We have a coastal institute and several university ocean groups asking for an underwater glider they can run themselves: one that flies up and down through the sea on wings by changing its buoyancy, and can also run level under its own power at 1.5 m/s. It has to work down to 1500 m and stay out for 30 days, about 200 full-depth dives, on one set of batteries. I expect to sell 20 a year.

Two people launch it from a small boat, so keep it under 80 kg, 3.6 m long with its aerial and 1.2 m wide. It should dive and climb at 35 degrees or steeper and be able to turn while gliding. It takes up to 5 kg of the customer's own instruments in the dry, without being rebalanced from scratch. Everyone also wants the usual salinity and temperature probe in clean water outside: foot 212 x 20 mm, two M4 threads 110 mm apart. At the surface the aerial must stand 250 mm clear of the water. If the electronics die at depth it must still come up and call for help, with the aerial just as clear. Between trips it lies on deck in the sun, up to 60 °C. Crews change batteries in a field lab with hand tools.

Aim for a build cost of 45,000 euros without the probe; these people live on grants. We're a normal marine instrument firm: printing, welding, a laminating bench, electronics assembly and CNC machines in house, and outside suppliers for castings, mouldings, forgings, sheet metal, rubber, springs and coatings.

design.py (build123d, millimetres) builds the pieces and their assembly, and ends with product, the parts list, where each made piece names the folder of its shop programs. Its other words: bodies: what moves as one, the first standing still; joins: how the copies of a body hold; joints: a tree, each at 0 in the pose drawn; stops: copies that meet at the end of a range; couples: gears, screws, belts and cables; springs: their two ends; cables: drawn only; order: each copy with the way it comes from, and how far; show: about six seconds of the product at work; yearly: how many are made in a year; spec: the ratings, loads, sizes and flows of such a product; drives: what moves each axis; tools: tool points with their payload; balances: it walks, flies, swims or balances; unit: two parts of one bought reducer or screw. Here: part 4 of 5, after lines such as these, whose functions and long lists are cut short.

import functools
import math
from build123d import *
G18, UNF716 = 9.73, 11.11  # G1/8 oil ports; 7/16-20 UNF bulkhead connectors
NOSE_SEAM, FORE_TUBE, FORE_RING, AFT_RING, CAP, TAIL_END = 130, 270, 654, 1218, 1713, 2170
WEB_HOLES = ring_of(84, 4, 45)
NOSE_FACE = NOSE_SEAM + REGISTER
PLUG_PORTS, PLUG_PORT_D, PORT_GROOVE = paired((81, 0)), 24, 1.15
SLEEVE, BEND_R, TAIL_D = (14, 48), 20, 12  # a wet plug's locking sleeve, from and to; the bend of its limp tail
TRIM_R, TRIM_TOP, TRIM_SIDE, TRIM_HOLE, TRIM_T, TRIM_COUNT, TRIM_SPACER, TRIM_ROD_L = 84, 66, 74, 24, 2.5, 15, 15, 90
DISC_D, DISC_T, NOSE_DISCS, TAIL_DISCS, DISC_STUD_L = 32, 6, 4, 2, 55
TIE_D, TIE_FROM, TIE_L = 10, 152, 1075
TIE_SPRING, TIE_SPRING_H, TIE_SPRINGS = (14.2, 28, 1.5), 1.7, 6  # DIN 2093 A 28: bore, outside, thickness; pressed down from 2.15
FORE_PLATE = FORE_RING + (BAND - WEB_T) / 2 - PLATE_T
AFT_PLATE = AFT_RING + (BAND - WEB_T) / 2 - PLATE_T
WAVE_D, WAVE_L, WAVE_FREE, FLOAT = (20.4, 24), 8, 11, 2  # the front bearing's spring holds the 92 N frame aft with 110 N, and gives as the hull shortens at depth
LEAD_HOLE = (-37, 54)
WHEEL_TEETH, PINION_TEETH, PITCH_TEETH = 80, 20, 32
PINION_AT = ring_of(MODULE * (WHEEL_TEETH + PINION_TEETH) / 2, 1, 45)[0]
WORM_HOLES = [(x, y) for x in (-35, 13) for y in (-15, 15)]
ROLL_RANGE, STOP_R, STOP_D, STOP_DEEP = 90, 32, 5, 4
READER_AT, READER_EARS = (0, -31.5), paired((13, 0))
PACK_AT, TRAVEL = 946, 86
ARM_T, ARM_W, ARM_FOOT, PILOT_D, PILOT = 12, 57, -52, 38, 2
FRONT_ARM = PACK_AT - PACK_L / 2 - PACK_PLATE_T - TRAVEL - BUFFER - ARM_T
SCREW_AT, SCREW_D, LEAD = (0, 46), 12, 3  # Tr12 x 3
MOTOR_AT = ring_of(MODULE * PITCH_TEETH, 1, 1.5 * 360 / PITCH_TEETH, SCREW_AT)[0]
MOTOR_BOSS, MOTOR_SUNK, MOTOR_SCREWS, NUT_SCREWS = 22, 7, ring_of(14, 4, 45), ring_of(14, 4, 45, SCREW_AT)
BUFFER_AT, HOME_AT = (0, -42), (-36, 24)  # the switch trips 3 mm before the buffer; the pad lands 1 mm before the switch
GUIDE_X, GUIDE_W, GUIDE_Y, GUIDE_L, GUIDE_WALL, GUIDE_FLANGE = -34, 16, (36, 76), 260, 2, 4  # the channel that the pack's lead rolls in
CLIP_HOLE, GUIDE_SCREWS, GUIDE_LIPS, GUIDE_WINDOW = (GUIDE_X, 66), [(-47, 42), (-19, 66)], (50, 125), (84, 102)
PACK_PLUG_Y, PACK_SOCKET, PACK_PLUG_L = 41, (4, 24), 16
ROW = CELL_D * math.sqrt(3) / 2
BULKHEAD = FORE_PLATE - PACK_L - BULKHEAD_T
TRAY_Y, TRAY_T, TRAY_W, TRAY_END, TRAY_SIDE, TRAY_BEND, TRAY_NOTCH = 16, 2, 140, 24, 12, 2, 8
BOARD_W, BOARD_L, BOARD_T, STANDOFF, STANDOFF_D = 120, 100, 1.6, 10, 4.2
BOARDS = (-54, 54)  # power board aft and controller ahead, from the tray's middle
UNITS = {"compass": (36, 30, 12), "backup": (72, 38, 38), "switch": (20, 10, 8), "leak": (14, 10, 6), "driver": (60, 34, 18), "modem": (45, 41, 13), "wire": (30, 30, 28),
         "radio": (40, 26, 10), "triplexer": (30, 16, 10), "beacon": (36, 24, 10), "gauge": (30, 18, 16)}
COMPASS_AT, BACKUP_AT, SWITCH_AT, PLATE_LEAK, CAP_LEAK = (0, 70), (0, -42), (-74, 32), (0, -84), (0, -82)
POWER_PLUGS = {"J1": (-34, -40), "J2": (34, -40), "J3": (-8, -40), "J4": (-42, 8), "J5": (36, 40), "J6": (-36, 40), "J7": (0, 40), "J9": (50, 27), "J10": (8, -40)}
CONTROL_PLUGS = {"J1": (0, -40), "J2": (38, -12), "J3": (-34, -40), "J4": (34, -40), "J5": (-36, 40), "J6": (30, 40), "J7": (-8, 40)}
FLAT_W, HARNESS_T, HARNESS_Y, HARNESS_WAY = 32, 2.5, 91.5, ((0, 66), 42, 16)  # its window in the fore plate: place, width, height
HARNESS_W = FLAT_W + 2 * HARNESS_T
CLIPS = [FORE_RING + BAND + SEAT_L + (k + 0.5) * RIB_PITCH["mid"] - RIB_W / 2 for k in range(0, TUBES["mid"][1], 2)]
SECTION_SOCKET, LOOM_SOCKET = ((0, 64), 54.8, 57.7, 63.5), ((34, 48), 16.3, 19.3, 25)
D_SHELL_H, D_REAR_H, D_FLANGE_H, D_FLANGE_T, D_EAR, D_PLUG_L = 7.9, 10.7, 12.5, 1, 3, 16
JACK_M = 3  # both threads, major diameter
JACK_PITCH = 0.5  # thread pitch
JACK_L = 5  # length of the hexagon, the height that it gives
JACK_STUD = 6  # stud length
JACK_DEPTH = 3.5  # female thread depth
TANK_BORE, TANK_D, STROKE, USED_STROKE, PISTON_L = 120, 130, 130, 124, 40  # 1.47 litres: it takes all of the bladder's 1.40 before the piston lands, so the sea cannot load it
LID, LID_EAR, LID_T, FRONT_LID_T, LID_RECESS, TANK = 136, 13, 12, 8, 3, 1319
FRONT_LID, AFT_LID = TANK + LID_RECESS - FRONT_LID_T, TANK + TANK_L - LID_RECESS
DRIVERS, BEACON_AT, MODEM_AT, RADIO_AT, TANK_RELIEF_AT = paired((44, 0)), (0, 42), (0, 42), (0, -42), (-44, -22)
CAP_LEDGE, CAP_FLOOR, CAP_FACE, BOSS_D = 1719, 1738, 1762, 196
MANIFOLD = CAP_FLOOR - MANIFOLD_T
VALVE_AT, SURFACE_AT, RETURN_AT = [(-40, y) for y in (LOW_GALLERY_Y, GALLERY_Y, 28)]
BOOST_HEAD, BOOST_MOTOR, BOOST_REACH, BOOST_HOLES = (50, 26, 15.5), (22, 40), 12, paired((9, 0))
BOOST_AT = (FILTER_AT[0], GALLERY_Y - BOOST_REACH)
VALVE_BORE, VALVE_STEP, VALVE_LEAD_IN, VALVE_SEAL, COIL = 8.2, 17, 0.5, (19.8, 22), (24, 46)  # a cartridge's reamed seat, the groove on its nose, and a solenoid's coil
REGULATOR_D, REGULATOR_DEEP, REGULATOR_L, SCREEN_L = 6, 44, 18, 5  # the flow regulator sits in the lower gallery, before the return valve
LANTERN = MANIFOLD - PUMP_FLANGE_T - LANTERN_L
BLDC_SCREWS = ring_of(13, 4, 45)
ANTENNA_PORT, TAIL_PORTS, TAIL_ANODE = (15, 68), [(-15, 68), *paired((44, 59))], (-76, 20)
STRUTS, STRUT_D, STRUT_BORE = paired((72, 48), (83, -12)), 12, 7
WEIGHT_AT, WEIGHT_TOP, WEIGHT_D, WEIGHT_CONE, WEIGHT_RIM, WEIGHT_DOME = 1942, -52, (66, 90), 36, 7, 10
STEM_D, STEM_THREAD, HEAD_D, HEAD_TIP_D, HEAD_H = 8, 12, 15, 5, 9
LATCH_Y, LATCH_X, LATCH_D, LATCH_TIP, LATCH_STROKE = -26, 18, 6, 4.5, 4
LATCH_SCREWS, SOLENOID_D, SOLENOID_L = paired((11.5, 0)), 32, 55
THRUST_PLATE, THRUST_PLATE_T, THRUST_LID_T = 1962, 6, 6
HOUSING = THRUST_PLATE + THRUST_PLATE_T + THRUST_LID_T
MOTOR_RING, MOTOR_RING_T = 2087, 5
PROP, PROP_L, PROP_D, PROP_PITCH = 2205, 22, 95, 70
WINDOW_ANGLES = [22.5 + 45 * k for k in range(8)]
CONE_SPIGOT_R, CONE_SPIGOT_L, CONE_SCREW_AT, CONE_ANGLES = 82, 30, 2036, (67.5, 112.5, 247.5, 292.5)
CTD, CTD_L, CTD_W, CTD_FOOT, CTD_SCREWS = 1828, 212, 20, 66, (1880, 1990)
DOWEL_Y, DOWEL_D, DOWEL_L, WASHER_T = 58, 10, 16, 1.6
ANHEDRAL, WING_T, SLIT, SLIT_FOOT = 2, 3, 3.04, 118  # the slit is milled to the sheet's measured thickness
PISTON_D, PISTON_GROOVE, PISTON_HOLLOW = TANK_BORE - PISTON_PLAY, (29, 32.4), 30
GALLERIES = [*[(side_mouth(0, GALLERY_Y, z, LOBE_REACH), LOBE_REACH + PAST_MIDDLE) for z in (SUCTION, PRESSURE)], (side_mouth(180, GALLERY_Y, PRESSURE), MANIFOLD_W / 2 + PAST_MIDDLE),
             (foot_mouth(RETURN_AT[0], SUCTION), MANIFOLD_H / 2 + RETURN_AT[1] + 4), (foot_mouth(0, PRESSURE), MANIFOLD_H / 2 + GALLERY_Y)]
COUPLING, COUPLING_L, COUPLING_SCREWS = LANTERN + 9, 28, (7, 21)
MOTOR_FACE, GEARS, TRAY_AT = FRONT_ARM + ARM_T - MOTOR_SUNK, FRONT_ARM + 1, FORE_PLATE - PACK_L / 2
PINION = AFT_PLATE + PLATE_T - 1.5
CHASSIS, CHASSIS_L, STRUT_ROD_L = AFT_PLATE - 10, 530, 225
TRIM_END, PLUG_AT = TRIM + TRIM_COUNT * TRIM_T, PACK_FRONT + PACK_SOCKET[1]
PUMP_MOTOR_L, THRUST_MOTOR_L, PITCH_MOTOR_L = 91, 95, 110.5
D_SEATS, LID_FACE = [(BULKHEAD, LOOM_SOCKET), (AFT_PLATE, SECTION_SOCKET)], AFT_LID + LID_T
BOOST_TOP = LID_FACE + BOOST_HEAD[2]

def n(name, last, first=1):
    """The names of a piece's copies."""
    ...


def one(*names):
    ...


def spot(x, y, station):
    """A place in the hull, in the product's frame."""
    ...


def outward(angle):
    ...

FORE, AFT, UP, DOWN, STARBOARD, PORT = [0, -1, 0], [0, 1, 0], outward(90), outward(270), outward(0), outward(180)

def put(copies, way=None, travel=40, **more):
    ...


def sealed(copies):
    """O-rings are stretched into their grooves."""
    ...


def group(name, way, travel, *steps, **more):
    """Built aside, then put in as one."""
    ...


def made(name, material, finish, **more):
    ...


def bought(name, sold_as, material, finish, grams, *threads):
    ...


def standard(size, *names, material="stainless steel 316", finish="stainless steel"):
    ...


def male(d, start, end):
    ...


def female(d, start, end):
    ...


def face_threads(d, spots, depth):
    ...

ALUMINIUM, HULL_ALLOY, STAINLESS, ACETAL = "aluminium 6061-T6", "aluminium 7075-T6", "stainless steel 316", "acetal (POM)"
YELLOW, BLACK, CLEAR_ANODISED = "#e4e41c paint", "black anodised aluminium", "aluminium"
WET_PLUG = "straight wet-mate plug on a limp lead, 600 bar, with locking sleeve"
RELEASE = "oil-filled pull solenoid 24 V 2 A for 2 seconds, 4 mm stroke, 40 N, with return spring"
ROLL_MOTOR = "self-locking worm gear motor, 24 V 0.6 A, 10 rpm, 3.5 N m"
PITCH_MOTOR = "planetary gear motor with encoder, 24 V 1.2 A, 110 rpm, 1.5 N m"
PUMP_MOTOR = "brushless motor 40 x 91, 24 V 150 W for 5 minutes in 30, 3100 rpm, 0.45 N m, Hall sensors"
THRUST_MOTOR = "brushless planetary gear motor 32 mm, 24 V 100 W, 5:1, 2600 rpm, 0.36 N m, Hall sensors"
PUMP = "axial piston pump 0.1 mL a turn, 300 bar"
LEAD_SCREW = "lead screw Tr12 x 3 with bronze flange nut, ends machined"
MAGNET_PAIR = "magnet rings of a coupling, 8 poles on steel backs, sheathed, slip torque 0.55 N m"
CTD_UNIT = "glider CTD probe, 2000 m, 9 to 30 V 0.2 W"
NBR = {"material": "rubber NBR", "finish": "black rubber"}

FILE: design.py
PIECES = {name: entry for entries in [
    *[made(name, HULL_ALLOY, YELLOW) for name in ("Nose housing", "Fore tube", "Mid tube", "Aft tube")],  # hard anodised under the paint, with two anodes
    *[made(name, ALUMINIUM, YELLOW) for name in ("Fore ring", "Aft ring", "Starboard rail", "Port rail")],
    made("Aft cap", HULL_ALLOY, YELLOW, threads=[female(6, (x, y, CAP_FACE - CAP), (x, y, CAP_FACE - CAP - 10)) for x, y in STRUTS]
         + [female(5, (x, y, CAP_LEDGE - CAP), (x, y, CAP_LEDGE - CAP + 13)) for x, y in WEB_HOLES]),
    made("Nose cap", "PA12", "#eae82a paint"), made("Tail fairing", "PA12", YELLOW), made("Tail cone", "PA12", YELLOW), made("Fin", "PA12", YELLOW),
    *[made(name, "PA12", "black plastic") for name in ("Nose frame", "Weight holder", "Cable guide", "Gear guard", "Rail key", "Frame shoe")],
    made("Duct", "PA12", "#2f63b8 paint"), made("Propeller", "PA12", "#2f63b8 paint"),
    made("Wing", HULL_ALLOY, "#45463f paint"), made("Antenna mast", HULL_ALLOY, "#d8402a paint"),
    *[made(name, ALUMINIUM, BLACK) for name in ("Fore plate", "Aft plate", "Bulkhead", "Bladder ring", "Tail strut", "Thruster plate", "Thruster lid", "Thruster housing", "Bearing nose")],
    *[made(name, ALUMINIUM, CLEAR_ANODISED) for name in ("Beam", "Front arm", "Aft arm", "Front hub", "Tank barrel", "Tank front lid", "Tank aft lid", "Manifold", "Lantern", "Motor ring")],
    *[made(name, STAINLESS, "stainless steel") for name in ("Seam key", "Propeller shaft", "Inner hub", "Trim weight", "Trim disc", "Pack front plate", "Pack aft plate")],
    made("Drop weight", STAINLESS, "stainless steel", threads=[female(6, (0, 0, 0), (0, 0, -STEM_THREAD - 2))]),
    made("Weight stem", ACETAL, "white plastic", threads=[male(6, -2, -STEM_THREAD)]), made("Ejector spring", "stainless steel 304", "stainless steel"),
    *[made(name, "stainless steel 303", "stainless steel") for name in ("Front axle", "Aft axle", "Roll pinion", "Tie anchor")], made("Pack rod", HULL_ALLOY, CLEAR_ANODISED),
    made("Outer hub", "free-cutting steel 11SMnPb30", "nickel"), made("Roll wheel", HULL_ALLOY, BLACK), made("Pitch gear", "phosphor bronze", "bronze"),
    made("Tie nut", "titanium grade 2", "titanium"), made("Barrier cup", "titanium grade 2", "titanium"),
    made("Slide pad", ACETAL, "white plastic"), made("Tank piston", ACETAL, "white plastic"), made("Bladder", "rubber NBR", "black rubber"),
    made("Tray", "aluminium 5052-H32", CLEAR_ANODISED), made("Power board", "FR4", "green"), made("Control board", "FR4", "green"),

    standard("ISO4762 M3x5", "Wire anchor"),
    standard("ISO4762 M3x6", "Gauge screw", "Reader screw", "Board screw", "Bay screw", "Lock screw", "Leak screw", "Lid screw"),
    standard("ISO4762 M3x10", "Pitch motor screw", "Thruster motor screw", "Nut screw", "Guard screw"),
    standard("ISO4762 M3x12", "Pump motor screw", "Duct screw"), standard("ISO4762 M3x20", "Boost screw"), standard("ISO4762 M3x40", "Release screw"),
    standard("ISO4762 M4x8", "Altimeter screw", "Pad screw"), standard("ISO4762 M4x10", "Motor ring screw", "Cone screw", "Guide screw"),
    standard("ISO4762 M4x14", "Bearing nose screw", "CTD screw", "Shoe screw"),
    standard("ISO4762 M4x16", "Tray screw", "Hub screw", "Bladder screw"),
    standard("ISO4762 M4x20", "Nose screw", "Beam screw", "Pump screw", "Thruster lid screw"), standard("ISO4762 M4x25", "Wheel screw"),
    standard("ISO4762 M5x12", "Tail screw", finish="blackened steel"), standard("ISO4762 M5x16", "Frame screw", "Plate screw", "Bulkhead screw", "Pack screw"),
    standard("ISO4762 M5x40", "Manifold screw"), standard("ISO7380 M6x25", "Fin screw"), standard(f"ISO4017 M6x{DISC_STUD_L}", "Holder bolt"),
    standard("ISO10642 M4x12", "Roll motor screw", "Wing screw"), standard("ISO10642 M5x16", "Sunk rod screw"),
    standard("ISO4026 M4x5", "Gear set screw", "Hub set screw"), standard("ISO4026 M3x5", "Coupling screw"), standard("ISO4026 M4x8", "Mast screw"),
    standard("ISO10511 M4", "Tray nut"), standard("ISO4032 M5", "Chassis nut"), standard("ISO4032 M6", "Trim nut", "Disc nut"), standard("ISO7040 M6", "Strut nut", "Propeller nut"),
    standard(f"ROD M10x{TIE_L}", "Tie rod"), standard(f"ROD M5x{CHASSIS_L}", "Chassis rod"), standard(f"ROD M6x{STRUT_ROD_L}", "Strut rod"),
    standard(f"ROD M6x{TRIM_ROD_L}", "Trim rod"), standard(f"ROD M6x{DISC_STUD_L}", "Nose stud"),
    standard("ISO2338 2x16", "Drive pin"), standard(f"STANDOFF M3x{STANDOFF}", "Standoff"),
    standard("INSERT M3x6", "Gauge insert"), standard("INSERT M4x6", "Altimeter insert", "Cone insert", "Mast insert"),
    standard("BEARING 6804", "Roll bearing inner", "Roll bearing outer", material="bearing steel", finish="ground steel"),
    standard("BEARING 608", "Screw bearing inner", "Screw bearing outer", material="bearing steel", finish="ground steel"),
    standard("BEARING 608", "Wet bearing inner", "Wet bearing outer", material="zirconia ceramic", finish="white"),
    standard("ORING 192x3.5", "Hull O-ring", **NBR), standard("ORING 16x2.5", "Tie nut O-ring", **NBR), standard("ORING 114x3", "Piston O-ring", **NBR),
    standard("ORING 123x2", "Tank O-ring", **NBR), standard("ORING 8.5x2", "Manifold O-ring", **NBR), standard("ORING 8.5x1.5", "Pump O-ring", **NBR),
    standard("ORING 45x2", "Lid O-ring", **NBR), standard("ORING 49x2", "Cup O-ring", **NBR), standard("ORING 12.5x1.5", "Port O-ring", **NBR),
    standard("ORING 6x1.5", "Valve nose O-ring", **NBR), standard("ORING 12x1.5", "Valve collar O-ring", **NBR),

    bought("Moving battery", "lithium primary pack, 48 D cells 8S6P, 26 V 2.4 kWh, with fuse and diode in each string, protection, thermistor and socket", "lithium cells", "#2559a8 plastic", 5300),
    bought("Pack plug", "keyed battery plug, 2 poles, 15 A", "PA6", "#e0b020 plastic", 4),
    bought("Fixed battery", "lithium primary pack, 32 D cells 8S4P, 26 V 1.6 kWh, with fuse and diode in each string, protection and thermistor", "lithium cells", "#2559a8 plastic", 3530),
    bought("Backup battery", "potted lithium primary battery, 8 CR123A cells, 24 V 1.5 Ah, 3 A pulse, with protection and thermistor", "potted", "black plastic", 175),
    bought("Compass", "tilt-compensated compass module 5 V, I2C", "potted", "black plastic", 20),
    bought("Modem", "satellite modem with position receiver 5 V 1.5 W, its serial lines open when off", "aluminium", "aluminium", 45),
    bought("Radio", "900 MHz radio modem 5 V 1.5 W, its serial lines open when off", "aluminium", "aluminium", 18),
    bought("Beacon", "satellite locator beacon 401 MHz, 9 to 30 V, a 3 W burst each minute from when it is fed", "aluminium", "aluminium", 22),
    bought("Triplexer", "triplexer 400 / 900 / 1600 MHz, 50 ohm", "aluminium", "aluminium", 14),
    bought("Depth gauge", "potted pressure transmitter 200 bar, 9 to 30 V, 4 to 20 mA on two wires", "potted", "black plastic", 30),
    bought("Leak sensor", "leak probe, two contacts", "potted", "red plastic", 3),
    bought("Brushless driver", "brushless motor driver 24 V 8 A, Hall inputs", "aluminium", "black anodised aluminium", 70),
    bought("Oil level sensor", "draw-wire sensor 150 mm, 5 V", "plastic", "grey plastic", 40),
    bought("Altimeter", "echo sounder 170 kHz, 2000 m, 24 V 1 W", "potted", "black plastic", 90),
    bought("Release solenoid", RELEASE, STAINLESS, "stainless steel", 270, *[female(3, (x, y, 0), (x, y, 7)) for x, y in LATCH_SCREWS]),
    bought("Release pin", RELEASE, STAINLESS, "stainless steel", 6),
    bought("Pin bush", "flanged plain bush 6 x 8 x 10, flange 12, plastic", "filled pa6 with solid lubricant", "dark grey plastic", 0.41),
    bought("Wet socket", "wet-mate bulkhead socket 7/16-20 UNF, 600 bar, leads potted in its stud", STAINLESS, "stainless steel", 40, male(UNF716, 0, -12), male(16, 8, 22)),
    bought("Locking sleeve", WET_PLUG, "acetal", "#c8201a plastic", 9, female(16, (0, 0, SLEEVE[0]), (0, 0, 23))),
    bought("Nose plug", WET_PLUG, "moulded neoprene", "black plastic", 14), bought("Tail plug", WET_PLUG, "moulded neoprene", "black plastic", 9),
    bought("Coax socket", "coaxial bulkhead socket 50 ohm, 2 GHz, 7/16-20 UNF, 300 bar", STAINLESS, "stainless steel", 34, male(UNF716, 0, -12), male(12, 8, 20)),
    bought("Coax plug", "sealed coaxial plug 50 ohm, 2 GHz, 300 bar, on the antenna's lead", STAINLESS, "stainless steel", 12, female(12, (0, 0, 10), (0, 0, 20))),
    bought("Anode", "zinc anode 15 x 20 on an M5 stud", "zinc", "zinc", 27, male(5, 0, -10)),
    bought("Vacuum plug", "vacuum port with relief valve 7/16-20 UNF, 300 bar", "titanium", "titanium", 20, male(UNF716, 0, -12)),
    bought("Penetrator", "right-angle cable penetrator 7/16-20 UNF, 300 bar", "titanium", "titanium", 32, male(UNF716, 0, -14)),
    bought("Section socket", "D-subminiature socket, shell C, 27W2: 25 poles of 5 A and two of 20 A", "tinned steel", "nickel", 20),
    bought("Section plug", "D-subminiature plug, shell C, 27W2, with low hood for lock screws", "plastic", "grey plastic", 26),
    bought("Loom socket", "D-subminiature socket, shell E, 9 poles", "tinned steel", "nickel", 5),
    bought("Loom plug", "D-subminiature plug, shell E, 9 poles, with low hood for lock screws", "plastic", "grey plastic", 8),
    bought("Jack post", "male-female hexagon standoff M3 x 5 + 6, 5.5 across flats, brass", "brass", "brass", 1.23,
           male(JACK_M, -1.5 * JACK_PITCH, -JACK_STUD), female(JACK_M, (0, 0, JACK_L), (0, 0, JACK_L - JACK_DEPTH))),
    bought("Harness clip", f"bonded open clip for flat cable {HARNESS_W:g} x {HARNESS_T}", "PA6", "white plastic", 5),
    bought("Plate bush", "flanged cable bush 15 x 19 x 8", "PA6", "black plastic", 1), bought("Arm bush", "flanged cable bush 9 x 13 x 12", "PA6", "black plastic", 1),
    bought("Main switch", "latching reed switch 1 A, 100 V, worked through the hull by a magnet", "potted", "black plastic", 4),
    bought("Trim spacer", f"aluminium round spacer M6 x {TRIM_SPACER}, plain, outside 12", "aluminium", "aluminium", 3),
    bought("Disc spring", f"conical spring washer 28 x 14.2 x 1.5, series A, 2.15 high when free, pressed to {TIE_SPRING_H}", "spring steel 51CrV4", "blackened steel", 5.4),
    bought("Wave spring", f"crest-to-crest wave spring {WAVE_D[0]} x {WAVE_D[1]}, {WAVE_FREE} high when free, 110 N pressed to {WAVE_L}, 4 solid, clings to a 20 mm shaft", "stainless spring steel 301", "stainless steel", 3),
    bought("Anchor screw", "shoulder screw 8 x 25, M6, ISO 7379, 12.9", "steel", "blackened steel", 17, male(6, 0, -11)),
    bought("Cross dowel", "cross dowel barrel nut M6, 10 x 16, slotted, stainless A4", STAINLESS, "stainless steel", 7, female(6, (0, -DOWEL_D / 2, 0), (0, DOWEL_D / 2, 0))),
    *[bought(name, "large washer ISO7093 M6, 18 x 1.6, stainless A4", STAINLESS, "stainless steel", 2.8) for name in ("Fin washer", "Holder washer")],
    bought("Stop pin", "slotted spring pin ISO 8752 5 x 20", "stainless spring steel 301", "stainless steel", 2),
    bought("Roll motor", ROLL_MOTOR, "zinc alloy", "zinc alloy", 400, *face_threads(4, WORM_HOLES, 6)), bought("Roll motor shaft", ROLL_MOTOR, "steel", "steel", 8),
    bought("Pitch motor", PITCH_MOTOR, "steel and zinc", "steel", 409, *face_threads(3, MOTOR_SCREWS, 7)), bought("Pitch motor shaft", PITCH_MOTOR, "steel C45", "steel", 11),
    bought("Pump motor", PUMP_MOTOR, "steel", "black paint", 585, *face_threads(3, BLDC_SCREWS, 7)), bought("Pump motor shaft", PUMP_MOTOR, "steel C45", "steel", 7),
    bought("Thruster motor", THRUST_MOTOR, "steel", "black paint", 410, *face_threads(3, BLDC_SCREWS, 7)), bought("Thruster motor shaft", THRUST_MOTOR, "steel C45", "steel", 6),
    bought("Roll reader", "magnetic encoder reader, absolute, 5 V", "potted", "black plastic", 14),
    bought("Encoder ring", "magnetic encoder ring 50, bore 40, absolute", "steel", "blackened steel", 36),
    bought("Lead screw", LEAD_SCREW, "stainless steel 303", "stainless steel", 350), bought("Lead nut", LEAD_SCREW, "bronze", "bronze", 78),
    bought("Buffer", "rubber buffer 15 x 10, M4 stud", "rubber NR on a steel stud", "black rubber", 5, male(4, 0, -10)),
    bought("Home switch", "inductive proximity switch M8 x 1, 6 mm on all metals, 10 to 30 V", STAINLESS, "stainless steel", 12, male(8, 0, -20)),
    bought("Pump", PUMP, "steel", "steel", 310), bought("Pump shaft", PUMP, "steel C45", "steel", 5),
    bought("Coupling", "jaw coupling 18 x 28, bores 6, plastic insert, 2 N m", "aluminium", "aluminium", 16, *[female(3, (0, 3, z), (0, 9, z)) for z in COUPLING_SCREWS]),
    bought("Return valve", "solenoid cartridge valve 2/2, shut at rest, 350 bar, 24 V 0.5 A", "steel", "black paint", 130, male(12, 0, -8)),
    bought("Surface valve", "solenoid cartridge valve 2/2, shut at rest, holds 350 bar, 2.5 mm seat that opens only under 15 bar, 24 V 0.5 A", "steel", "black paint", 130, male(12, 0, -8)),
    bought("Boost pump", "self-priming micro gear pump with brushless motor and driver, 24 V 0.3 A, 0.5 L a minute, bypass set to 2 bar, face inlet, G1/8 outlet", "aluminium and steel", "black anodised aluminium", 125,
           female(G18, (0, BOOST_REACH, BOOST_HEAD[2]), (0, BOOST_REACH, BOOST_HEAD[2] - 8))),
    bought("Relief valve", "cartridge relief valve 200 bar", "steel", "zinc steel", 45, male(12, 0, -8)),
    bought("Flow regulator", "insert flow regulator 6 x 18, pressure-compensated, 0.3 L a minute up to 200 bar", STAINLESS, "stainless steel", 3),
    bought("Tank relief valve", "relief valve G1/8 with a captive seal, 2 bar, 1 L a minute", "aluminium", "aluminium", 12, male(G18, 0, -7)),
    bought("Port screen", "screw-in port screen M8 x 1, 350 bar", STAINLESS, "stainless steel", 2, male(8, 0, -SCREEN_L)),
    bought("Bleed plug", "barbed plug for 4 mm hose", STAINLESS, "stainless steel", 2), bought("Bleed clamp", "stepless hose clamp 9 x 6", STAINLESS, "stainless steel", 1),
    bought("Check valve", "press-in check valve 8 mm, 350 bar", STAINLESS, "stainless steel", 4),
    bought("Gallery plug", "ball expander plug 6 x 6.5, 350 bar", STAINLESS, "stainless steel", 1),
    bought("Regulator plug", "ball expander plug 7 x 7.5, 350 bar", STAINLESS, "stainless steel", 2),
    bought("Oil filter", "in-line oil filter 15 um, G1/8 to 6 mm tube", "aluminium", "aluminium", 28, male(G18, 0, -7)),
    bought("Tank fitting", "push-in fitting G1/8, 6 mm tube", "nickel brass", "nickel", 15, male(G18, 0, -7)),
    bought("Fill plug", "screw plug G1/8 with a captive seal, hexagon socket 5", "steel", "zinc steel", 7, male(G18, 0, -8)),
    bought("Suction tube", "nylon tube 6 x 4", "PA12", "white plastic", 3), bought("Return tube", "nylon tube 8 x 6", "PA12", "white plastic", 4),
    bought("Return fitting", "push-in fitting G1/8, 8 mm tube", "nickel brass", "nickel", 15, male(G18, 0, -7)),
    bought("Outer magnet", MAGNET_PAIR, "neodymium magnet on steel", "nickel", 88), bought("Inner magnet", MAGNET_PAIR, "neodymium magnet on steel", "titanium", 43),
    bought("CTD", CTD_UNIT, "acetal and titanium", "#e6e8dc plastic", 620, *[female(4, (0, CTD_FOOT, z - CTD), (0, CTD_FOOT + 8, z - CTD)) for z in CTD_SCREWS]),
    bought("CTD cell", CTD_UNIT, "glass in urethane", "#22282c plastic", 60), bought("CTD guard", CTD_UNIT, "titanium", "titanium", 30),
    bought("Antenna head", "potted satellite, position, radio and beacon antenna, 2000 m", "potted", "#3c4044 plastic", 75),
    bought("Mast seal", "marine potting epoxy, poured round the antenna's lead", "epoxy resin", "black plastic", 16),
    {"Strap": {"bought": "constant-tension band clamp 210 to 235, stainless 316 band 8 x 0.6 in a plastic sleeve, 1000 N at 5 mm of spring travel",
               "material": STAINLESS, "finish": "#e2dc7a plastic", "grams": 58, "flexible": True}},
] for name, entry in entries.items()}


def joined(how, host, *copies):
    return [[copy, host, how] for copy in copies]


HULL_PARTS = one("Nose housing", "Fore ring", "Fore ring", "Aft ring", "Aft ring", "Aft cap")

JOINS = [
    *[[key, part, "glue"] for key, part in zip(n("Seam key", 6), HULL_PARTS)],
    *joined("press", "Nose frame-1", *n("Gauge insert", 2), *n("Altimeter insert", 2)), *joined("press", "Tail cone-1", *n("Cone insert", 4)),
    *joined("press", "Fin-1", "Mast insert-1"),  # all inserts are knurled and melted in
    *joined("press", "Tray-1", *n("Standoff", 8)),  # self-clinching
    *joined("press", "Fore plate-1", "Front axle-1"), *joined("press", "Aft plate-1", "Aft axle-1"), *joined("glue", "Mid tube-1", *n("Harness clip", len(CLIPS))),
    *joined("glue", "Fore plate-1", "Plate bush-1"), *joined("glue", "Bulkhead-1", "Plate bush-2"), *joined("glue", "Front arm-1", "Arm bush-1"),
    *joined("glue", "Nose housing-1", "Leak sensor-1"), *joined("glue", "Aft tube-1", *n("Rail key", 4)),
    *joined("press", "Moving battery-1", "Pack plug-1"),  # plugged in; contacts and latches are left out
    *joined("clamp", "Bladder-1", "Bleed clamp-1"), *joined("press", "Bladder-1", "Bleed plug-1"),
    *joined("press", "Front axle-1", "Wave spring-1"), *joined("press", "Weight holder-1", "Pin bush-1"),
    *joined("press", "Beam-1", "Front arm-1", "Aft arm-1"),  # until the beam's ends are flush with the pilots' floors
    *joined("press", "Front hub-1", "Roll bearing outer-1"), *joined("press", "Roll wheel-1", "Roll bearing outer-2", "Stop pin-1"),  # the spring pin is drawn as it sits
    *joined("glue", "Front hub-1", "Encoder ring-1"),
    *joined("press", "Lead screw-1", *n("Screw bearing inner", 2)), *joined("press", "Front arm-1", "Screw bearing outer-1"), *joined("press", "Aft arm-1", "Screw bearing outer-2"),  # shut in between the arms
    *joined("press", "Manifold-1", "Check valve-1"),  # the pump keeps it in
    *joined("crimp", "Manifold-1", *n("Gallery plug", len(GALLERIES)), "Flow regulator-1", "Regulator plug-1"),  # a ball or pin swells each one's serrated sleeve into its bore
    *joined("press", "Suction tube-1", "Oil filter-1", "Tank fitting-1"), *joined("press", "Return tube-1", *n("Return fitting", 2)),  # held by the push-in fittings' toothed collets
    *joined("glue", "Outer hub-1", "Outer magnet-1"), *joined("glue", "Inner hub-1", "Inner magnet-1"),
    *joined("magnet", "Outer magnet-1", "Inner magnet-1"),  # they pull through the cup's wall without touching, and slip if the propeller fouls
    *joined("press", "Propeller shaft-1", *n("Wet bearing inner", 2), "Drive pin-1"),  # push fits; shoulders shut the rings in, and the propeller the pin
    *joined("glue", "Antenna mast-1", "Antenna head-1", "Mast seal-1"),
    *joined("clamp", "Aft tube-1", *n("Strap", 2)),
]

BODIES = {
    "hull": ["Aft cap-1"],
    "roll frame": [*one("Beam", "Front arm", "Aft arm", "Front hub", "Encoder ring", "Roll wheel", "Stop pin", "Pitch motor"), *n("Beam screw", 4), *n("Hub screw", 4), *n("Wheel screw", 4),
                   *n("Pitch motor screw", 4), *n("Roll bearing outer", 2), *n("Screw bearing outer", 2), *n("Buffer", 2), *one("Home switch", "Arm bush"),
                   *one("Gear guard", "Cable guide"), *n("Guard screw", 2), *n("Guide screw", 2), *n("Frame shoe", 2), *n("Shoe screw", 4)],
    "roll pinion": [*one("Roll motor shaft", "Roll pinion"), "Gear set screw-3"],
    "pack": [*one("Moving battery", "Pack plug", "Pack front plate", "Pack aft plate", "Lead nut"), *n("Pack rod", 6, 3), *n("Pack screw", 8), *n("Slide pad", 2), *n("Pad screw", 8), *n("Nut screw", 4)],
    "lead screw": ["Lead screw-1", "Pitch gear-2", "Gear set screw-2", *n("Screw bearing inner", 2)],
    "pitch rotor": one("Pitch motor shaft", "Pitch gear", "Gear set screw"),
    "pump rotor": [*one("Pump motor shaft", "Coupling", "Pump shaft"), *n("Coupling screw", 2)],
    "piston": one("Tank piston", "Piston O-ring", "Wire anchor"),
    "propeller": [*one("Thruster motor shaft", "Outer hub", "Outer magnet", "Propeller shaft", "Inner hub", "Inner magnet", "Drive pin", "Propeller", "Propeller nut"),
                  *n("Hub set screw", 2), *n("Wet bearing inner", 2)],
    "release pin": ["Release pin-1"],
    "drop weight": one("Drop weight", "Weight stem"),
}


def hinge(name, on, moves, place, **more):
    return {"name": name, "type": "hinge", "on": on, "moves": moves, "at": spot(*place), "axis": AFT, **more}


def slide(name, on, moves, place, axis, ends, **more):
    return {"name": name, "type": "slide", "on": on, "moves": moves, "at": spot(*place), "axis": axis, "range": ends, **more}


JOINTS = [
    hinge("roll", "hull", "roll frame", (0, 0, PACK_AT), range=[-ROLL_RANGE, ROLL_RANGE]),
    hinge("roll motor", "hull", "roll pinion", (*PINION_AT, PINION)),
    slide("pitch", "roll frame", "pack", (0, 0, PACK_AT), AFT, [-TRAVEL, TRAVEL]),
    hinge("lead screw", "roll frame", "lead screw", (*SCREW_AT, PACK_AT)),
    hinge("pitch motor", "roll frame", "pitch rotor", (*MOTOR_AT, MOTOR_FACE)),
    hinge("pump", "hull", "pump rotor", (0, 0, COUPLING)),
    slide("oil piston", "hull", "piston", (0, 0, TANK + STROKE), FORE, [0, STROKE], holds_by="load"),  # moved by the oil: out by the pump, back by the hull's vacuum
    hinge("propeller", "hull", "propeller", (0, 0, PROP)),
    slide("release", "hull", "release pin", (-LATCH_X, LATCH_Y, WEIGHT_AT), PORT, [0, LATCH_STROKE]),
    slide("drop", "hull", "drop weight", (0, WEIGHT_TOP, WEIGHT_AT), DOWN, [0, 110], after={"release": LATCH_STROKE}, comes_out=True, holds_by=["Release pin-1", "Weight stem-1"]),
]


def discs(first, count, way):
    """A layer at a time on an end's two studs."""
    return [put(n("Trim disc", first + 2 * k + 1, first + 2 * k), way, DISC_STUD_L) for k in range(count)]


ORDER = [s for step in [
    # The aft cap's sockets are wired, and the oil circuit is closed, filled and bled, before the aft tube goes on
    put("Aft cap"), sealed(n("Hull O-ring", 12, 11)), put("Seam key-6", DOWN), put("Leak sensor-3", FORE), put(n("Leak screw", 4, 3), FORE),
    put(n("Port O-ring", 6, 3), AFT), put([*n("Wet socket", 5, 3), "Coax socket-1"], AFT), put("Port screen", AFT),
    put("Bladder", AFT), put("Bladder ring", AFT, 190), put(n("Bladder screw", 8), AFT, 190), put("Anode-2", AFT),
    group("pump block", FORE, 120,
          put("Manifold"), put("Flow regulator", PORT, 50), put("Regulator plug", PORT, 10), *[put(f"Gallery plug-{k + 1}", way, 10) for k, way in enumerate((STARBOARD, STARBOARD, PORT, DOWN, DOWN))],
          put("Check valve", FORE), put(n("Pump O-ring", 2), FORE), put("Manifold O-ring", AFT), put("Return fitting-2", FORE),
          *[group(name.lower(), FORE, 40, put(name), sealed([f"Valve nose O-ring-{k}", f"Valve collar O-ring-{k}"])) for k, name in enumerate(("Return valve", "Relief valve", "Surface valve"), 1)],
          put("Oil filter", FORE), put(one("Pump", "Pump shaft"), FORE), put("Coupling", FORE), put("Coupling screw-2", UP),
          group("pump motor", FORE, 90, put("Lantern"), put(one("Pump motor", "Pump motor shaft"), FORE), put(n("Pump motor screw", 4), AFT, 90)),
          put(n("Pump screw", 4), FORE, 180), put("Coupling screw-1", UP)),
    put(n("Manifold screw", 4), FORE, 220), put(one("Suction tube", "Return tube"), FORE), put(n("Chassis rod", 4), FORE), put(n("Chassis nut", 4), FORE, 320),
    group("tank", FORE, 320,
          put("Tank aft lid"), put("Tank O-ring", FORE), put("Tank barrel", FORE),
          group("piston", FORE, 180, put("Tank piston"), sealed("Piston O-ring"), put("Wire anchor", FORE)),
          put("Tank front lid", FORE), put(["Oil level sensor-1", "Beacon-1", *n("Brushless driver", 2)], FORE), put(n("Lid screw", 8), FORE),
          put(["Pump O-ring-3", *one("Return fitting", "Tank relief valve")], AFT), put("Boost pump", AFT), put(n("Boost screw", 2), AFT, 70), put("Tank fitting", AFT, 60),
          put(one("Modem", "Radio", "Triplexer"), AFT), put(n("Lid screw", 14, 9), AFT)),
    put(n("Chassis nut", 8, 5), FORE, 130), put("Fill plug", AFT), put("Bleed clamp", AFT), put("Bleed plug", AFT), put("Aft tube", FORE, 530),
    group("aft ring", FORE, 60, put("Aft ring"), sealed(n("Hull O-ring", 10, 7)), put(n("Seam key", 5, 4), DOWN)),
    group("aft plate", FORE, 80,
          put("Aft plate"), put("Aft axle", AFT), *[put(copy, AFT) for copy in n("Disc spring", TIE_SPRINGS)], put("Tie anchor", AFT), put("Anchor screw", AFT),
          put(["Section socket-1", "Leak sensor-2"], FORE), put(n("Leak screw", 2) + n("Jack post", 4, 3), FORE),
          group("roll motor", AFT, 40, put(one("Roll motor", "Roll motor shaft")), put("Roll pinion", FORE), put("Gear set screw-3", STARBOARD)),
          put(n("Roll motor screw", 4), FORE)),
    put(n("Chassis nut", 12, 9), FORE),
    put("Section plug", FORE), put(n("Lock screw", 4, 3), FORE),
    group("mid tube", FORE, 570, put("Mid tube"), put(n("Harness clip", len(CLIPS)), path=[[0, 0, -13], [0, -520, 0]])),
    # The roll frame is built on the bench and slid in on its shoes, and the front one carries it until the front axle lifts it
    # It is drawn out again for a new battery: only the pack's front plate and low rods are undone
    group("roll frame", FORE, 560,
          put("Beam"),
          group("carriage", AFT, 400,
                put("Pack aft plate"), put(n("Pack rod", 6, 5), FORE), put(n("Pack screw", 8, 7), AFT), put("Slide pad-2", AFT), put(n("Pad screw", 8, 5), AFT)),
          group("battery", None, None, put("Moving battery"), put("Pack plug", AFT), path=[[0, -6, 0], [0, 0, -140]]),
          put(n("Pack rod", 4, 3), DOWN), put(n("Pack screw", 6, 5), AFT),
          group("pack front", FORE, 130, put("Pack front plate"), put("Slide pad-1", FORE), put(n("Pad screw", 4), FORE)), put(n("Pack screw", 4), FORE),
          put(one("Lead screw", "Lead nut"), AFT, 500), put(n("Nut screw", 4), AFT, 120),
          group("front arm", FORE, 300,
                put("Front arm"), put(one("Screw bearing inner", "Screw bearing outer"), AFT), put(one("Buffer", "Home switch"), AFT),
                put(one("Pitch motor", "Pitch motor shaft"), AFT), put(n("Pitch motor screw", 4), FORE), put("Cable guide", AFT), put(n("Guide screw", 2), AFT, 280)),
          group("aft arm", AFT, 40, put("Aft arm"), put(["Screw bearing inner-2", "Screw bearing outer-2"], FORE), put("Buffer-2", FORE)),
          put(["Beam screw-1", "Beam screw-3"], STARBOARD), put(["Beam screw-2", "Beam screw-4"], PORT),
          put("Front hub", FORE), put(n("Hub screw", 4), FORE), put("Encoder ring", FORE), put(one("Roll bearing inner", "Roll bearing outer"), FORE),
          put("Pitch gear-1", FORE), put("Gear set screw-1", outward(180 / PITCH_TEETH)), put("Pitch gear-2", FORE), put("Gear set screw-2", PORT),
          put("Gear guard", FORE), put(n("Guard screw", 2), FORE), put("Arm bush", FORE),
          put("Roll wheel", AFT), put(n("Wheel screw", 4), AFT), put("Stop pin", AFT), put(["Roll bearing inner-2", "Roll bearing outer-2"], AFT),
          put(n("Frame shoe", 2), DOWN), put(n("Shoe screw", 2), FORE), put(n("Shoe screw", 4, 3), AFT)),
    group("fore ring", FORE, 60, put("Fore ring"), sealed(n("Hull O-ring", 6, 3)), put("Seam key-2", UP), put("Seam key-3", DOWN)),
    group("electronics", FORE, 80,
          put("Fore plate"), put("Plate bush", AFT), put("Front axle", FORE, 60), put("Wave spring", AFT), put("Roll reader", AFT), put(n("Reader screw", 2), AFT),
          put(n("Pack rod", 2), FORE), put(n("Sunk rod screw", 2), AFT), put("Fixed battery", FORE, 260),
          group("tray", FORE, 40, put("Tray"), put(n("Standoff", 8), DOWN), put(one("Power board", "Control board"), UP), put(n("Board screw", 8), UP)),
          group("bulkhead", FORE, 40, put("Bulkhead"), put("Plate bush-2", AFT)), put(n("Bulkhead screw", 2), FORE),
          put(n("Tray screw", 2), AFT), put(n("Tray screw", 4, 3), FORE),
          put(n("Tray nut", 2), path=[[0, -7, 0], [0, 0, 40]]), put(n("Tray nut", 4, 3), path=[[0, 9, 0], [0, 0, 40]]),
          put(one("Compass", "Backup battery", "Main switch", "Loom socket"), FORE), put(n("Bay screw", 6) + n("Jack post", 2), FORE)),
    put(n("Plate screw", 4), FORE, 290), put("Fore tube", FORE, 400), put("Tie rod", FORE, 1100),
    # The nose housing is wired aside; its loom is long enough to be plugged in with the housing held clear of the tube
    put("Loom plug", FORE, 130), put(n("Lock screw", 2), FORE, 130),
    group("nose housing", FORE, 160,
          put("Nose housing"), sealed(n("Hull O-ring", 2)), put("Seam key-1", UP), put(n("Port O-ring", 2) + ["Port O-ring-7"], FORE), put([*n("Wet socket", 2), "Vacuum plug-1"], FORE),
          put("Leak sensor-1", path=[[0, 20, 0], [0, 0, 20], [0, 90, 0]]), put(n("Trim rod", 3), AFT, 160), put(n("Trim spacer", 3), AFT, 150),
          *[put(copy, AFT, 130) for copy in n("Trim weight", TRIM_COUNT)], put(n("Trim nut", 3), AFT, 100)),
    group("tie nut", FORE, 60, put("Tie nut"), sealed("Tie nut O-ring")),
    group("nose frame", FORE, 40,
          put("Nose frame"), *[put(copies, UP) for copies in (n("Gauge insert", 2), "Depth gauge", n("Gauge screw", 2))],
          *[put(copies, [0, -0.93969, -0.34202]) for copies in (n("Altimeter insert", 2), "Altimeter", n("Altimeter screw", 2))]),
    put(n("Frame screw", 2), FORE, 110), put(["Anode-1", *n("Nose stud", 2)], FORE), discs(1, NOSE_DISCS, FORE), put(n("Disc nut", 2), FORE),
    *[put([f"Locking sleeve-{k}", f"Nose plug-{k}"], FORE) for k in (1, 2)],
    put("Nose cap", FORE, 140), put(n("Nose screw", 4), FORE, 60),
    put(n("Strut rod", 4), AFT), put(n("Tail strut", 4), AFT, 230),
    group("thruster", AFT, 90,
          put("Thruster housing"),
          group("thruster motor", AFT, 170,
                put("Motor ring"), put(one("Thruster motor", "Thruster motor shaft"), FORE), put(n("Thruster motor screw", 4), AFT),
                put("Outer hub", AFT), put("Hub set screw-1", STARBOARD), put("Outer magnet", AFT)),
          put(n("Motor ring screw", 4), FORE, 130),
          group("cup", AFT, 50, put("Barrier cup"), sealed("Cup O-ring")),
          group("wet end", AFT, 50,
                put("Bearing nose"),
                group("shaft", AFT, 90, put("Propeller shaft"), put(one("Wet bearing inner", "Wet bearing outer"), FORE, 60), put(["Wet bearing inner-2", "Wet bearing outer-2"], AFT, 60)),
                put("Inner hub", FORE), put("Hub set screw-2", STARBOARD), put("Inner magnet", FORE)),
          put(n("Bearing nose screw", 6), AFT, 100),
          group("thruster lid", FORE, 30, put("Thruster lid"), sealed("Lid O-ring"), put("Port O-ring-8", FORE), put("Penetrator", FORE)),
          put("Thruster plate", FORE), put(n("Thruster lid screw", 6), FORE),
          group("release", DOWN, 70, put("Weight holder"), put("Pin bush", PORT, 70), put(one("Release solenoid", "Release pin"), PORT, 70), put(n("Release screw", 2), STARBOARD, 50)),
          put(n("Holder washer", 2), FORE, 10), put(n("Holder bolt", 2), FORE, 60)),
    put(n("Strut nut", 4), AFT), discs(2 * NOSE_DISCS + 1, TAIL_DISCS, AFT), put(n("Disc nut", 4, 3), AFT),
    # The CTD's and the antenna's leads are long enough to be plugged in with the tail held 200 mm short of home
    *[put([f"Locking sleeve-{k + 2}", f"Tail plug-{k}"], AFT) for k in (1, 2, 3)], put("Coax plug", AFT),
    group("tail", AFT, 530,
          put("Tail fairing"), put(one("CTD", "CTD cell", "CTD guard"), UP, 60), put(n("CTD screw", 2), DOWN, 200),
          group("tail cone", AFT, 60,
                put("Tail cone"), *[put(f"Cone insert-{k + 1}", outward(a)) for k, a in enumerate(CONE_ANGLES)],
                group("fin", UP, 60, put("Fin"), put(n("Cross dowel", 2), STARBOARD), put("Mast insert", PORT),
                      group("antenna", AFT, 90, put("Antenna mast"), put("Antenna head", AFT), put("Mast seal", in_place="poured")), put("Mast screw", PORT)),
                put(n("Fin washer", 2), path=[[0, 0, -10], [0, -120, 0]]), put(n("Fin screw", 2), path=[[0, 0, -30], [0, -120, 0]])),
          *[put(f"Cone screw-{k + 1}", outward(a)) for k, a in enumerate(CONE_ANGLES)]),
    *[put(f"Tail screw-{k + 1}", outward(a)) for k, a in enumerate(WINDOW_ANGLES)],
    put("Duct", AFT, 60), put(n("Duct screw", 4), AFT, 60), put("Drive pin", path=[[-14, 0, 0], [0, 40, 0]]), put("Propeller", AFT), put("Propeller nut", AFT),
    put(n("Rail key", 2), outward(-ANHEDRAL)), put(n("Rail key", 4, 3), outward(180 + ANHEDRAL)),
    put("Starboard rail", outward(-ANHEDRAL)), put("Port rail", outward(180 + ANHEDRAL)), put(n("Strap", 2), in_place="threaded"),
    put("Wing-1", outward(-ANHEDRAL)), put("Wing-2", outward(180 + ANHEDRAL)),
    put(n("Wing screw", 5), outward(90 - ANHEDRAL)), put(n("Wing screw", 10, 6), outward(90 + ANHEDRAL)),
    put("Ejector spring", DOWN, 90), group("weight", DOWN, 110, put("Drop weight"), put("Weight stem", UP), aside={"Release pin-1": [LATCH_STROKE, 0, 0]}),
] for s in (step if isinstance(step, list) else [step])]


def cable(d, *points, finish="black rubber"):
    """Straight runs joined by bends of three diameters and a little more. A point is (x, y, station), on the hull unless a body follows it."""
    places, bodies = [Vector(*spot(*p[:3])) for p in points], [(*p[3:], "hull")[0] for p in points]
    ways = [(b - a).normalized() for a, b in zip(places, places[1:])]
    through = [(bodies[0], places[0], ways[0])]
    for body, place, come, go in zip(bodies[1:], places[1:], ways, ways[1:]):
        back = 3.2 * d * math.tan(math.radians(come.get_angle(go)) / 2)
        through += [(body, place - come * back, come), (body, place + go * back, go)] if back > 0.1 else [(body, place, go)]
    through.append((bodies[-1], places[-1], ways[-1]))
    return {"d": d, "finish": finish, "through": [[body, [round(v, 2) for v in place], [round(v, 4) for v in way]] for body, place, way in through]}


def plug(board, name, height):
    """The last two points of a cable that comes down on a board's plug from that height."""
    x, y = (POWER_PLUGS, CONTROL_PLUGS)[board][name]
    return [(x, level, TRAY_AT - BOARDS[board] - y) for level in (height, TRAY_Y + STANDOFF + BOARD_T + 7)]


def roll_loop(aside):
    """From the cable guide through the front arm to the fore plate, with slack for a quarter turn each way."""
    points = [(GUIDE_X, GUIDE_TOP, FRONT_ARM + 50, FRAME), (*CLIP_HOLE, FRONT_ARM + 25, FRAME), (*CLIP_HOLE, FRONT_ARM - 15, FRAME), (-60, 10, FRONT_ARM - 15, FRAME),
              (-60, 10, FORE_PLATE + 19), (*LEAD_HOLE, FORE_PLATE + 19)]
    return [(x + aside, *rest) for x, *rest in points]


def harness(x, *end, finish="grey plastic"):
    """A strand of the harness: from its plug along the mid tube's clips, through the fore plate, and folded over the boards."""
    way = [(SECTION_SOCKET[0][1] + 7, AFT_PLATE - 13), (84, AFT_PLATE - 13), (84, AFT_PLATE - 26), (HARNESS_Y, AFT_PLATE - 36), (HARNESS_Y, FRONT_ARM - 2), (86.5, FRONT_ARM - 13),
           (86.5, FRONT_ARM - 23), (69, FORE_PLATE + 22), (69, FORE_PLATE - 10), (86, FORE_PLATE - 40), (86, BULKHEAD + 20), (68, BULKHEAD + 20)]
    return cable(HARNESS_T, *[(x, y, z) for y, z in way], *end, finish=finish)


def nose_loom(d, pole, *start):
    """A lead from the nose housing to the loom's plug, folded once."""
    x, y = LOOM_SOCKET[0]
    fold = math.copysign(60, start[-1][0])
    return cable(d, *start, (*start[-1][:2], BULKHEAD - 45), (fold, y, BULKHEAD - 45), (fold, y, FORE_TUBE - 15), (x + pole, y, FORE_TUBE - 15), (x + pole, y, BULKHEAD - D_FLANGE_T - D_PLUG_L))


def aft_lead(x, station):
    """The first two points of a lead from the aft plate's socket."""
    return [(x, SECTION_SOCKET[0][1], z) for z in (AFT_PLATE + 10, station)]


def past_tank(x, side, station):
    """A lead from the aft plate's socket that runs over (1) or under (-1) the tank to that station."""
    return [*aft_lead(x, AFT_PLATE + 50), (x, side * OVER_TANK, FRONT_LID - 32), (x, side * OVER_TANK, station)]


POWER, CONTROL, FRAME = 0, 1, "roll frame"
OVER_TANK, WET_END, IN_CAP = LID / 2 + 5, CAP_FACE + SLEEVE[1] + 1, CAP_FACE - 12
CTD_PORT, THRUSTER_PORT, RELEASE_PORT = TAIL_PORTS
NOSE_X, NOSE_BEND, GUIDE_TOP = PLUG_PORTS[0][0], NOSE_FACE - SLEEVE[1] - BEND_R, GUIDE_Y[1] - 6.5
MOTOR_END, RADIO_TOP = MOTOR_FACE + PITCH_MOTOR_L, LID_FACE + UNITS["radio"][2]
POLES, BEACON_FACE = ((-1, "red rubber"), (1, "black rubber")), FRONT_LID - UNITS["beacon"][2]
BOOST_MOTOR_AT, BOOST_END = (BOOST_AT[0], BOOST_AT[1] - BOOST_REACH), BOOST_TOP + BOOST_MOTOR[1]
BACKUP_WAY = [(-20, BACKUP_AT[1], BULKHEAD - UNITS["backup"][2]), (-20, BACKUP_AT[1], BULKHEAD - 45), (-26, 56, BULKHEAD - 45), (-26, 56, BULKHEAD + 60), *plug(POWER, "J6", 56)]

# Supply rails
#   26 V battery: moving pack (power board J1) and fixed pack (J2), each with fuses and diodes in its strings and a fuse on the board; 11 A at most
#   26 V drives: from that rail through a common 10 A fuse and the stop switch Q1, 9 A at most; the controller opens it on a leak, a stall or a low battery, and so does its reset
#     J3, the harness's two 1.5 mm2 leads and the aft socket's 20 A poles take it to the brushless drivers; the valves and the boost pump have it through a 1.5 A fuse and J10
#   26 V sensors: through a 1 A fuse of its own to the control board, where CTD, altimeter, depth gauge, home switch and payload each have a load switch and a fuse of 63 to 250 mA
#   5 V logic: through a 1 A fuse and the main switch (J9) to the converter U1, 1 A, and over the link (power J7 to control J1) to the controller, encoders, compass and level sensor,
#     through a load switch each to modem and radio, and through a fuse to the payload; neither this rail nor the I2C bus leaves the hull
#   24 V backup: its own battery (J6); the watchdog U4, once armed for a dive, draws the release pin and starts the beacon if the controller's heartbeat stops
#   release: from either battery through a 2.5 A fuse and a diode each, and switched on its high side, so that its lead in the sea is dead until it fires; the watchdog is fed ahead of these fuses
#   beacon: from either battery through a 0.25 A fuse, the watchdog's switch Q8, J5 and the harness; 50 mW in the mean, so the backup alone keeps it calling for four weeks
# Drives
#   pitch motor, limited to 1 A (650 N) by its bridge U2, J4, six cores through the roll loop; its encoder comes back in the same cable and over the link
#     once the release pin is drawn, the watchdog U4 switches the backup onto U2 and its logic through a 1.5 A fuse and a diode, takes its inputs over and runs the pack forward for 60 s;
#     a second diode keeps the backup off the drives' rail
#   roll motor, limited to 0.4 A (8 N m) by its bridge U3, J10, the harness and the aft socket; the worm and the lead screw lock themselves, so there is no brake
#   pump motor, 7 A, and thruster motor, 4.5 A, never together: a brushless driver each, fed from J3, set and read by control J2; Hall leads run with the phases
#   boost pump, 0.3 A: its own driver, fed from J10 and started by the pump's set signal
#   return valve and surface valve, 0.5 A each: switches Q3 and Q6, J10 and the harness; release solenoid, 2 A: switch Q5, J5, the harness and the port tail plug
# Inputs of the control board, which also carries the hull's vacuum gauge and a log of 16 MB
#   J2, by the harness: oil level, modem or radio, CTD, two leak probes; J3 home switch; J4 roll encoder; J5 compass
#   J6, by the nose loom: altimeter (port nose plug), the depth gauge's current loop (starboard nose plug), leak probe; J7 payload
CABLES = [
    cable(4, (GUIDE_X, PACK_PLUG_Y, PLUG_AT + PACK_PLUG_L, "pack"), (GUIDE_X, PACK_PLUG_Y, PACK_AT - 20, "pack"), (GUIDE_X - 2.1, GUIDE_TOP, PACK_AT - 20, FRAME),
          *roll_loop(-2.1), *plug(POWER, "J1", 54), finish="red rubber"),
    cable(4, (*MOTOR_AT, MOTOR_END, FRAME), (*MOTOR_AT, MOTOR_END + 15, FRAME), (-10, 68, MOTOR_END + 15, FRAME), (GUIDE_X + 2.1, GUIDE_TOP, FRONT_ARM + ARM_T + GUIDE_WINDOW[0] + 1, FRAME),
          *roll_loop(2.1), (LEAD_HOLE[0] + 2.1, LEAD_HOLE[1], FORE_PLATE - 12), *plug(POWER, "J4", 60)),
    cable(2, (*HOME_AT, FRONT_ARM + ARM_T - 20, FRAME), (*HOME_AT, FRONT_ARM - 17, FRAME), (-52, 4, FRONT_ARM - 17, FRAME), (-52, 4, FORE_PLATE + 20), (LEAD_HOLE[0], 49, FORE_PLATE + 20),
          (LEAD_HOLE[0], 49, FORE_PLATE - 8), *plug(CONTROL, "J3", 49)),
    cable(4, (2 * ROW + 9, -19.8, FORE_PLATE - 29), (80, 4, FORE_PLATE - 29), (72, 50, FORE_PLATE - 29), *plug(POWER, "J2", 50), finish="red rubber"),
    cable(2.5, (8, READER_AT[1], FORE_PLATE + 19), (24, READER_AT[1], FORE_PLATE + 19), (56, 2, FORE_PLATE + 19), (56, 2, FORE_PLATE - 12), (78, 8, FORE_PLATE - 50), (78, 8, TRAY_AT - 14),
          (76, 46, TRAY_AT - 14), *plug(CONTROL, "J4", 46)),
    cable(3, *plug(POWER, "J7", 48)[::-1], *plug(CONTROL, "J1", 48), finish="grey rubber"),
    *[harness((pole * HARNESS_T - FLAT_W) / 2, *[(x + 2 * pole, y, z) for x, y, z in plug(POWER, "J3", 68)], finish=finish) for pole, finish in POLES],
    harness(-6, *plug(POWER, "J10", 65)), harness(2, (2, 68, BULKHEAD + 110), *plug(POWER, "J5", 62)), harness(10, (10, 68, BULKHEAD + 50), *plug(CONTROL, "J2", 58)),

    *[cable(1.5, *aft_lead(-25 + pole, AFT_PLATE + 53), (-59, PINION_AT[1] + 10.3 * pole, AFT_PLATE + 53), (-59, PINION_AT[1] + 10.3 * pole, AFT_PLATE + 26), finish=finish)
      for pole, finish in ((1, "red rubber"), (-1, "black rubber"))],
    *[cable(HARNESS_T, *aft_lead(x / 4 + 1.4 * pole, FRONT_LID - 42), (x + 4 * pole, 20, FRONT_LID - 38), (x + 4 * pole, 20, FRONT_LID - UNITS["driver"][2]), finish=finish)
      for x, _ in DRIVERS for pole, finish in POLES],
    *[cable(2, *aft_lead(x / 12, FRONT_LID - 60), (x, -20, FRONT_LID - 38), (x, -20, FRONT_LID - UNITS["driver"][2]), finish="grey rubber") for x, _ in DRIVERS],
    cable(2, *aft_lead(16, FRONT_LID - 34), (12, BEACON_AT[1], FRONT_LID - 22), (12, BEACON_AT[1], BEACON_FACE), finish="red rubber"),
    cable(2, (0, BEACON_AT[1], BEACON_FACE), (0, BEACON_AT[1], BEACON_FACE - 10), (0, OVER_TANK, BEACON_FACE - 10), (0, OVER_TANK, LID_FACE + 34), (-5, -4, LID_FACE + 34), (-5, -4, RADIO_TOP),
          finish="brown rubber"),
    cable(2, *aft_lead(0, FRONT_LID - 50), (0, 8, FRONT_LID - 44), (0, 8, FRONT_LID - UNITS["wire"][2])),
    cable(1.5, *aft_lead(24, AFT_PLATE + 48), (36, -50, AFT_PLATE + 48), (36, -50, AFT_PLATE - 14), (*PLATE_LEAK, AFT_PLATE - 14), (*PLATE_LEAK, AFT_PLATE - UNITS["leak"][2])),
    cable(1.5, *past_tank(-4, -1, LANTERN), (*CAP_LEAK, MANIFOLD), (*CAP_LEAK, CAP_LEDGE - UNITS["leak"][2])),
    cable(2, *past_tank(-18.5, -1, LID_FACE + 30), (*VALVE_AT, MANIFOLD - COIL[1] - 20), (*VALVE_AT, MANIFOLD - COIL[1])),
    cable(2, *past_tank(-27, 1, LID_FACE + 20), (-60, 30, LID_FACE + 90), (*SURFACE_AT, MANIFOLD - COIL[1] - 20), (*SURFACE_AT, MANIFOLD - COIL[1])),
    cable(2.5, *past_tank(20, -1, BOOST_END + 14), (*BOOST_MOTOR_AT, BOOST_END + 14), (*BOOST_MOTOR_AT, BOOST_END)),
    cable(2.5, *past_tank(-7, 1, LID_FACE + 28), (-7, 50, LID_FACE + 28), (-7, 50, LID_FACE + UNITS["modem"][2])),
    cable(2.5, *past_tank(6, -1, LID_FACE + 24), (6, -48, LID_FACE + 24), (6, -48, RADIO_TOP)),
    cable(2.5, *past_tank(CTD_PORT[0], 1, LID_FACE + 80), (*CTD_PORT, MANIFOLD), (*CTD_PORT, IN_CAP)),
    cable(2.5, *past_tank(-22, 1, LID_FACE + 80), (*RELEASE_PORT, MANIFOLD), (*RELEASE_PORT, IN_CAP)),
    cable(2, (10, 30, LID_FACE + UNITS["modem"][2]), (10, 30, LID_FACE + 22), (10, 0, LID_FACE + 22), (10, 0, RADIO_TOP), finish="brown rubber"),
    cable(2, (-10, -34, RADIO_TOP), (-10, -34, LID_FACE + 20), (-10, 0, LID_FACE + 20), (-10, 0, RADIO_TOP), finish="brown rubber"),
    cable(2.5, (0, 4, RADIO_TOP), (0, 4, LID_FACE + 20), (0, 44, LID_FACE + 20), (*ANTENNA_PORT, LANTERN), (*ANTENNA_PORT, IN_CAP), finish="brown rubber"),
    cable(6, (DRIVERS[1][0], 30, FRONT_LID - 13), (DRIVERS[1][0], OVER_TANK, FRONT_LID - 13), (-40, OVER_TANK, LANTERN - PUMP_MOTOR_L + 7), (-8.6, 15.8, LANTERN - PUMP_MOTOR_L + 7)),
    cable(4, (DRIVERS[0][0], 30, FRONT_LID - 13), (DRIVERS[0][0], OVER_TANK, FRONT_LID - 13), (40, OVER_TANK, AFT_LID + 90), (*THRUSTER_PORT, MANIFOLD), (*THRUSTER_PORT, IN_CAP)),
    cable(0.5, (0, 0, FRONT_LID), (0, 0, TANK + STROKE + PISTON_HOLLOW - 3, "piston"), finish="stainless steel"),  # the level sensor's draw wire

    cable(5, (*CTD_PORT, WET_END), (*CTD_PORT, CTD - 6), (-28, 54, CTD + 30), (-28, 54, THRUST_PLATE - 17), (-28, 87, THRUST_PLATE - 17), (-28, 87, CTD + 12), (-CTD_W / 2, 87, CTD + 12)),
    cable(7, (*THRUSTER_PORT, WET_END), (*THRUSTER_PORT, THRUST_PLATE - 9), (5.4, 7.2, THRUST_PLATE - 9)),
    cable(4, (0, 0, HOUSING + 8), (0, 0, MOTOR_RING - THRUST_MOTOR_L)),
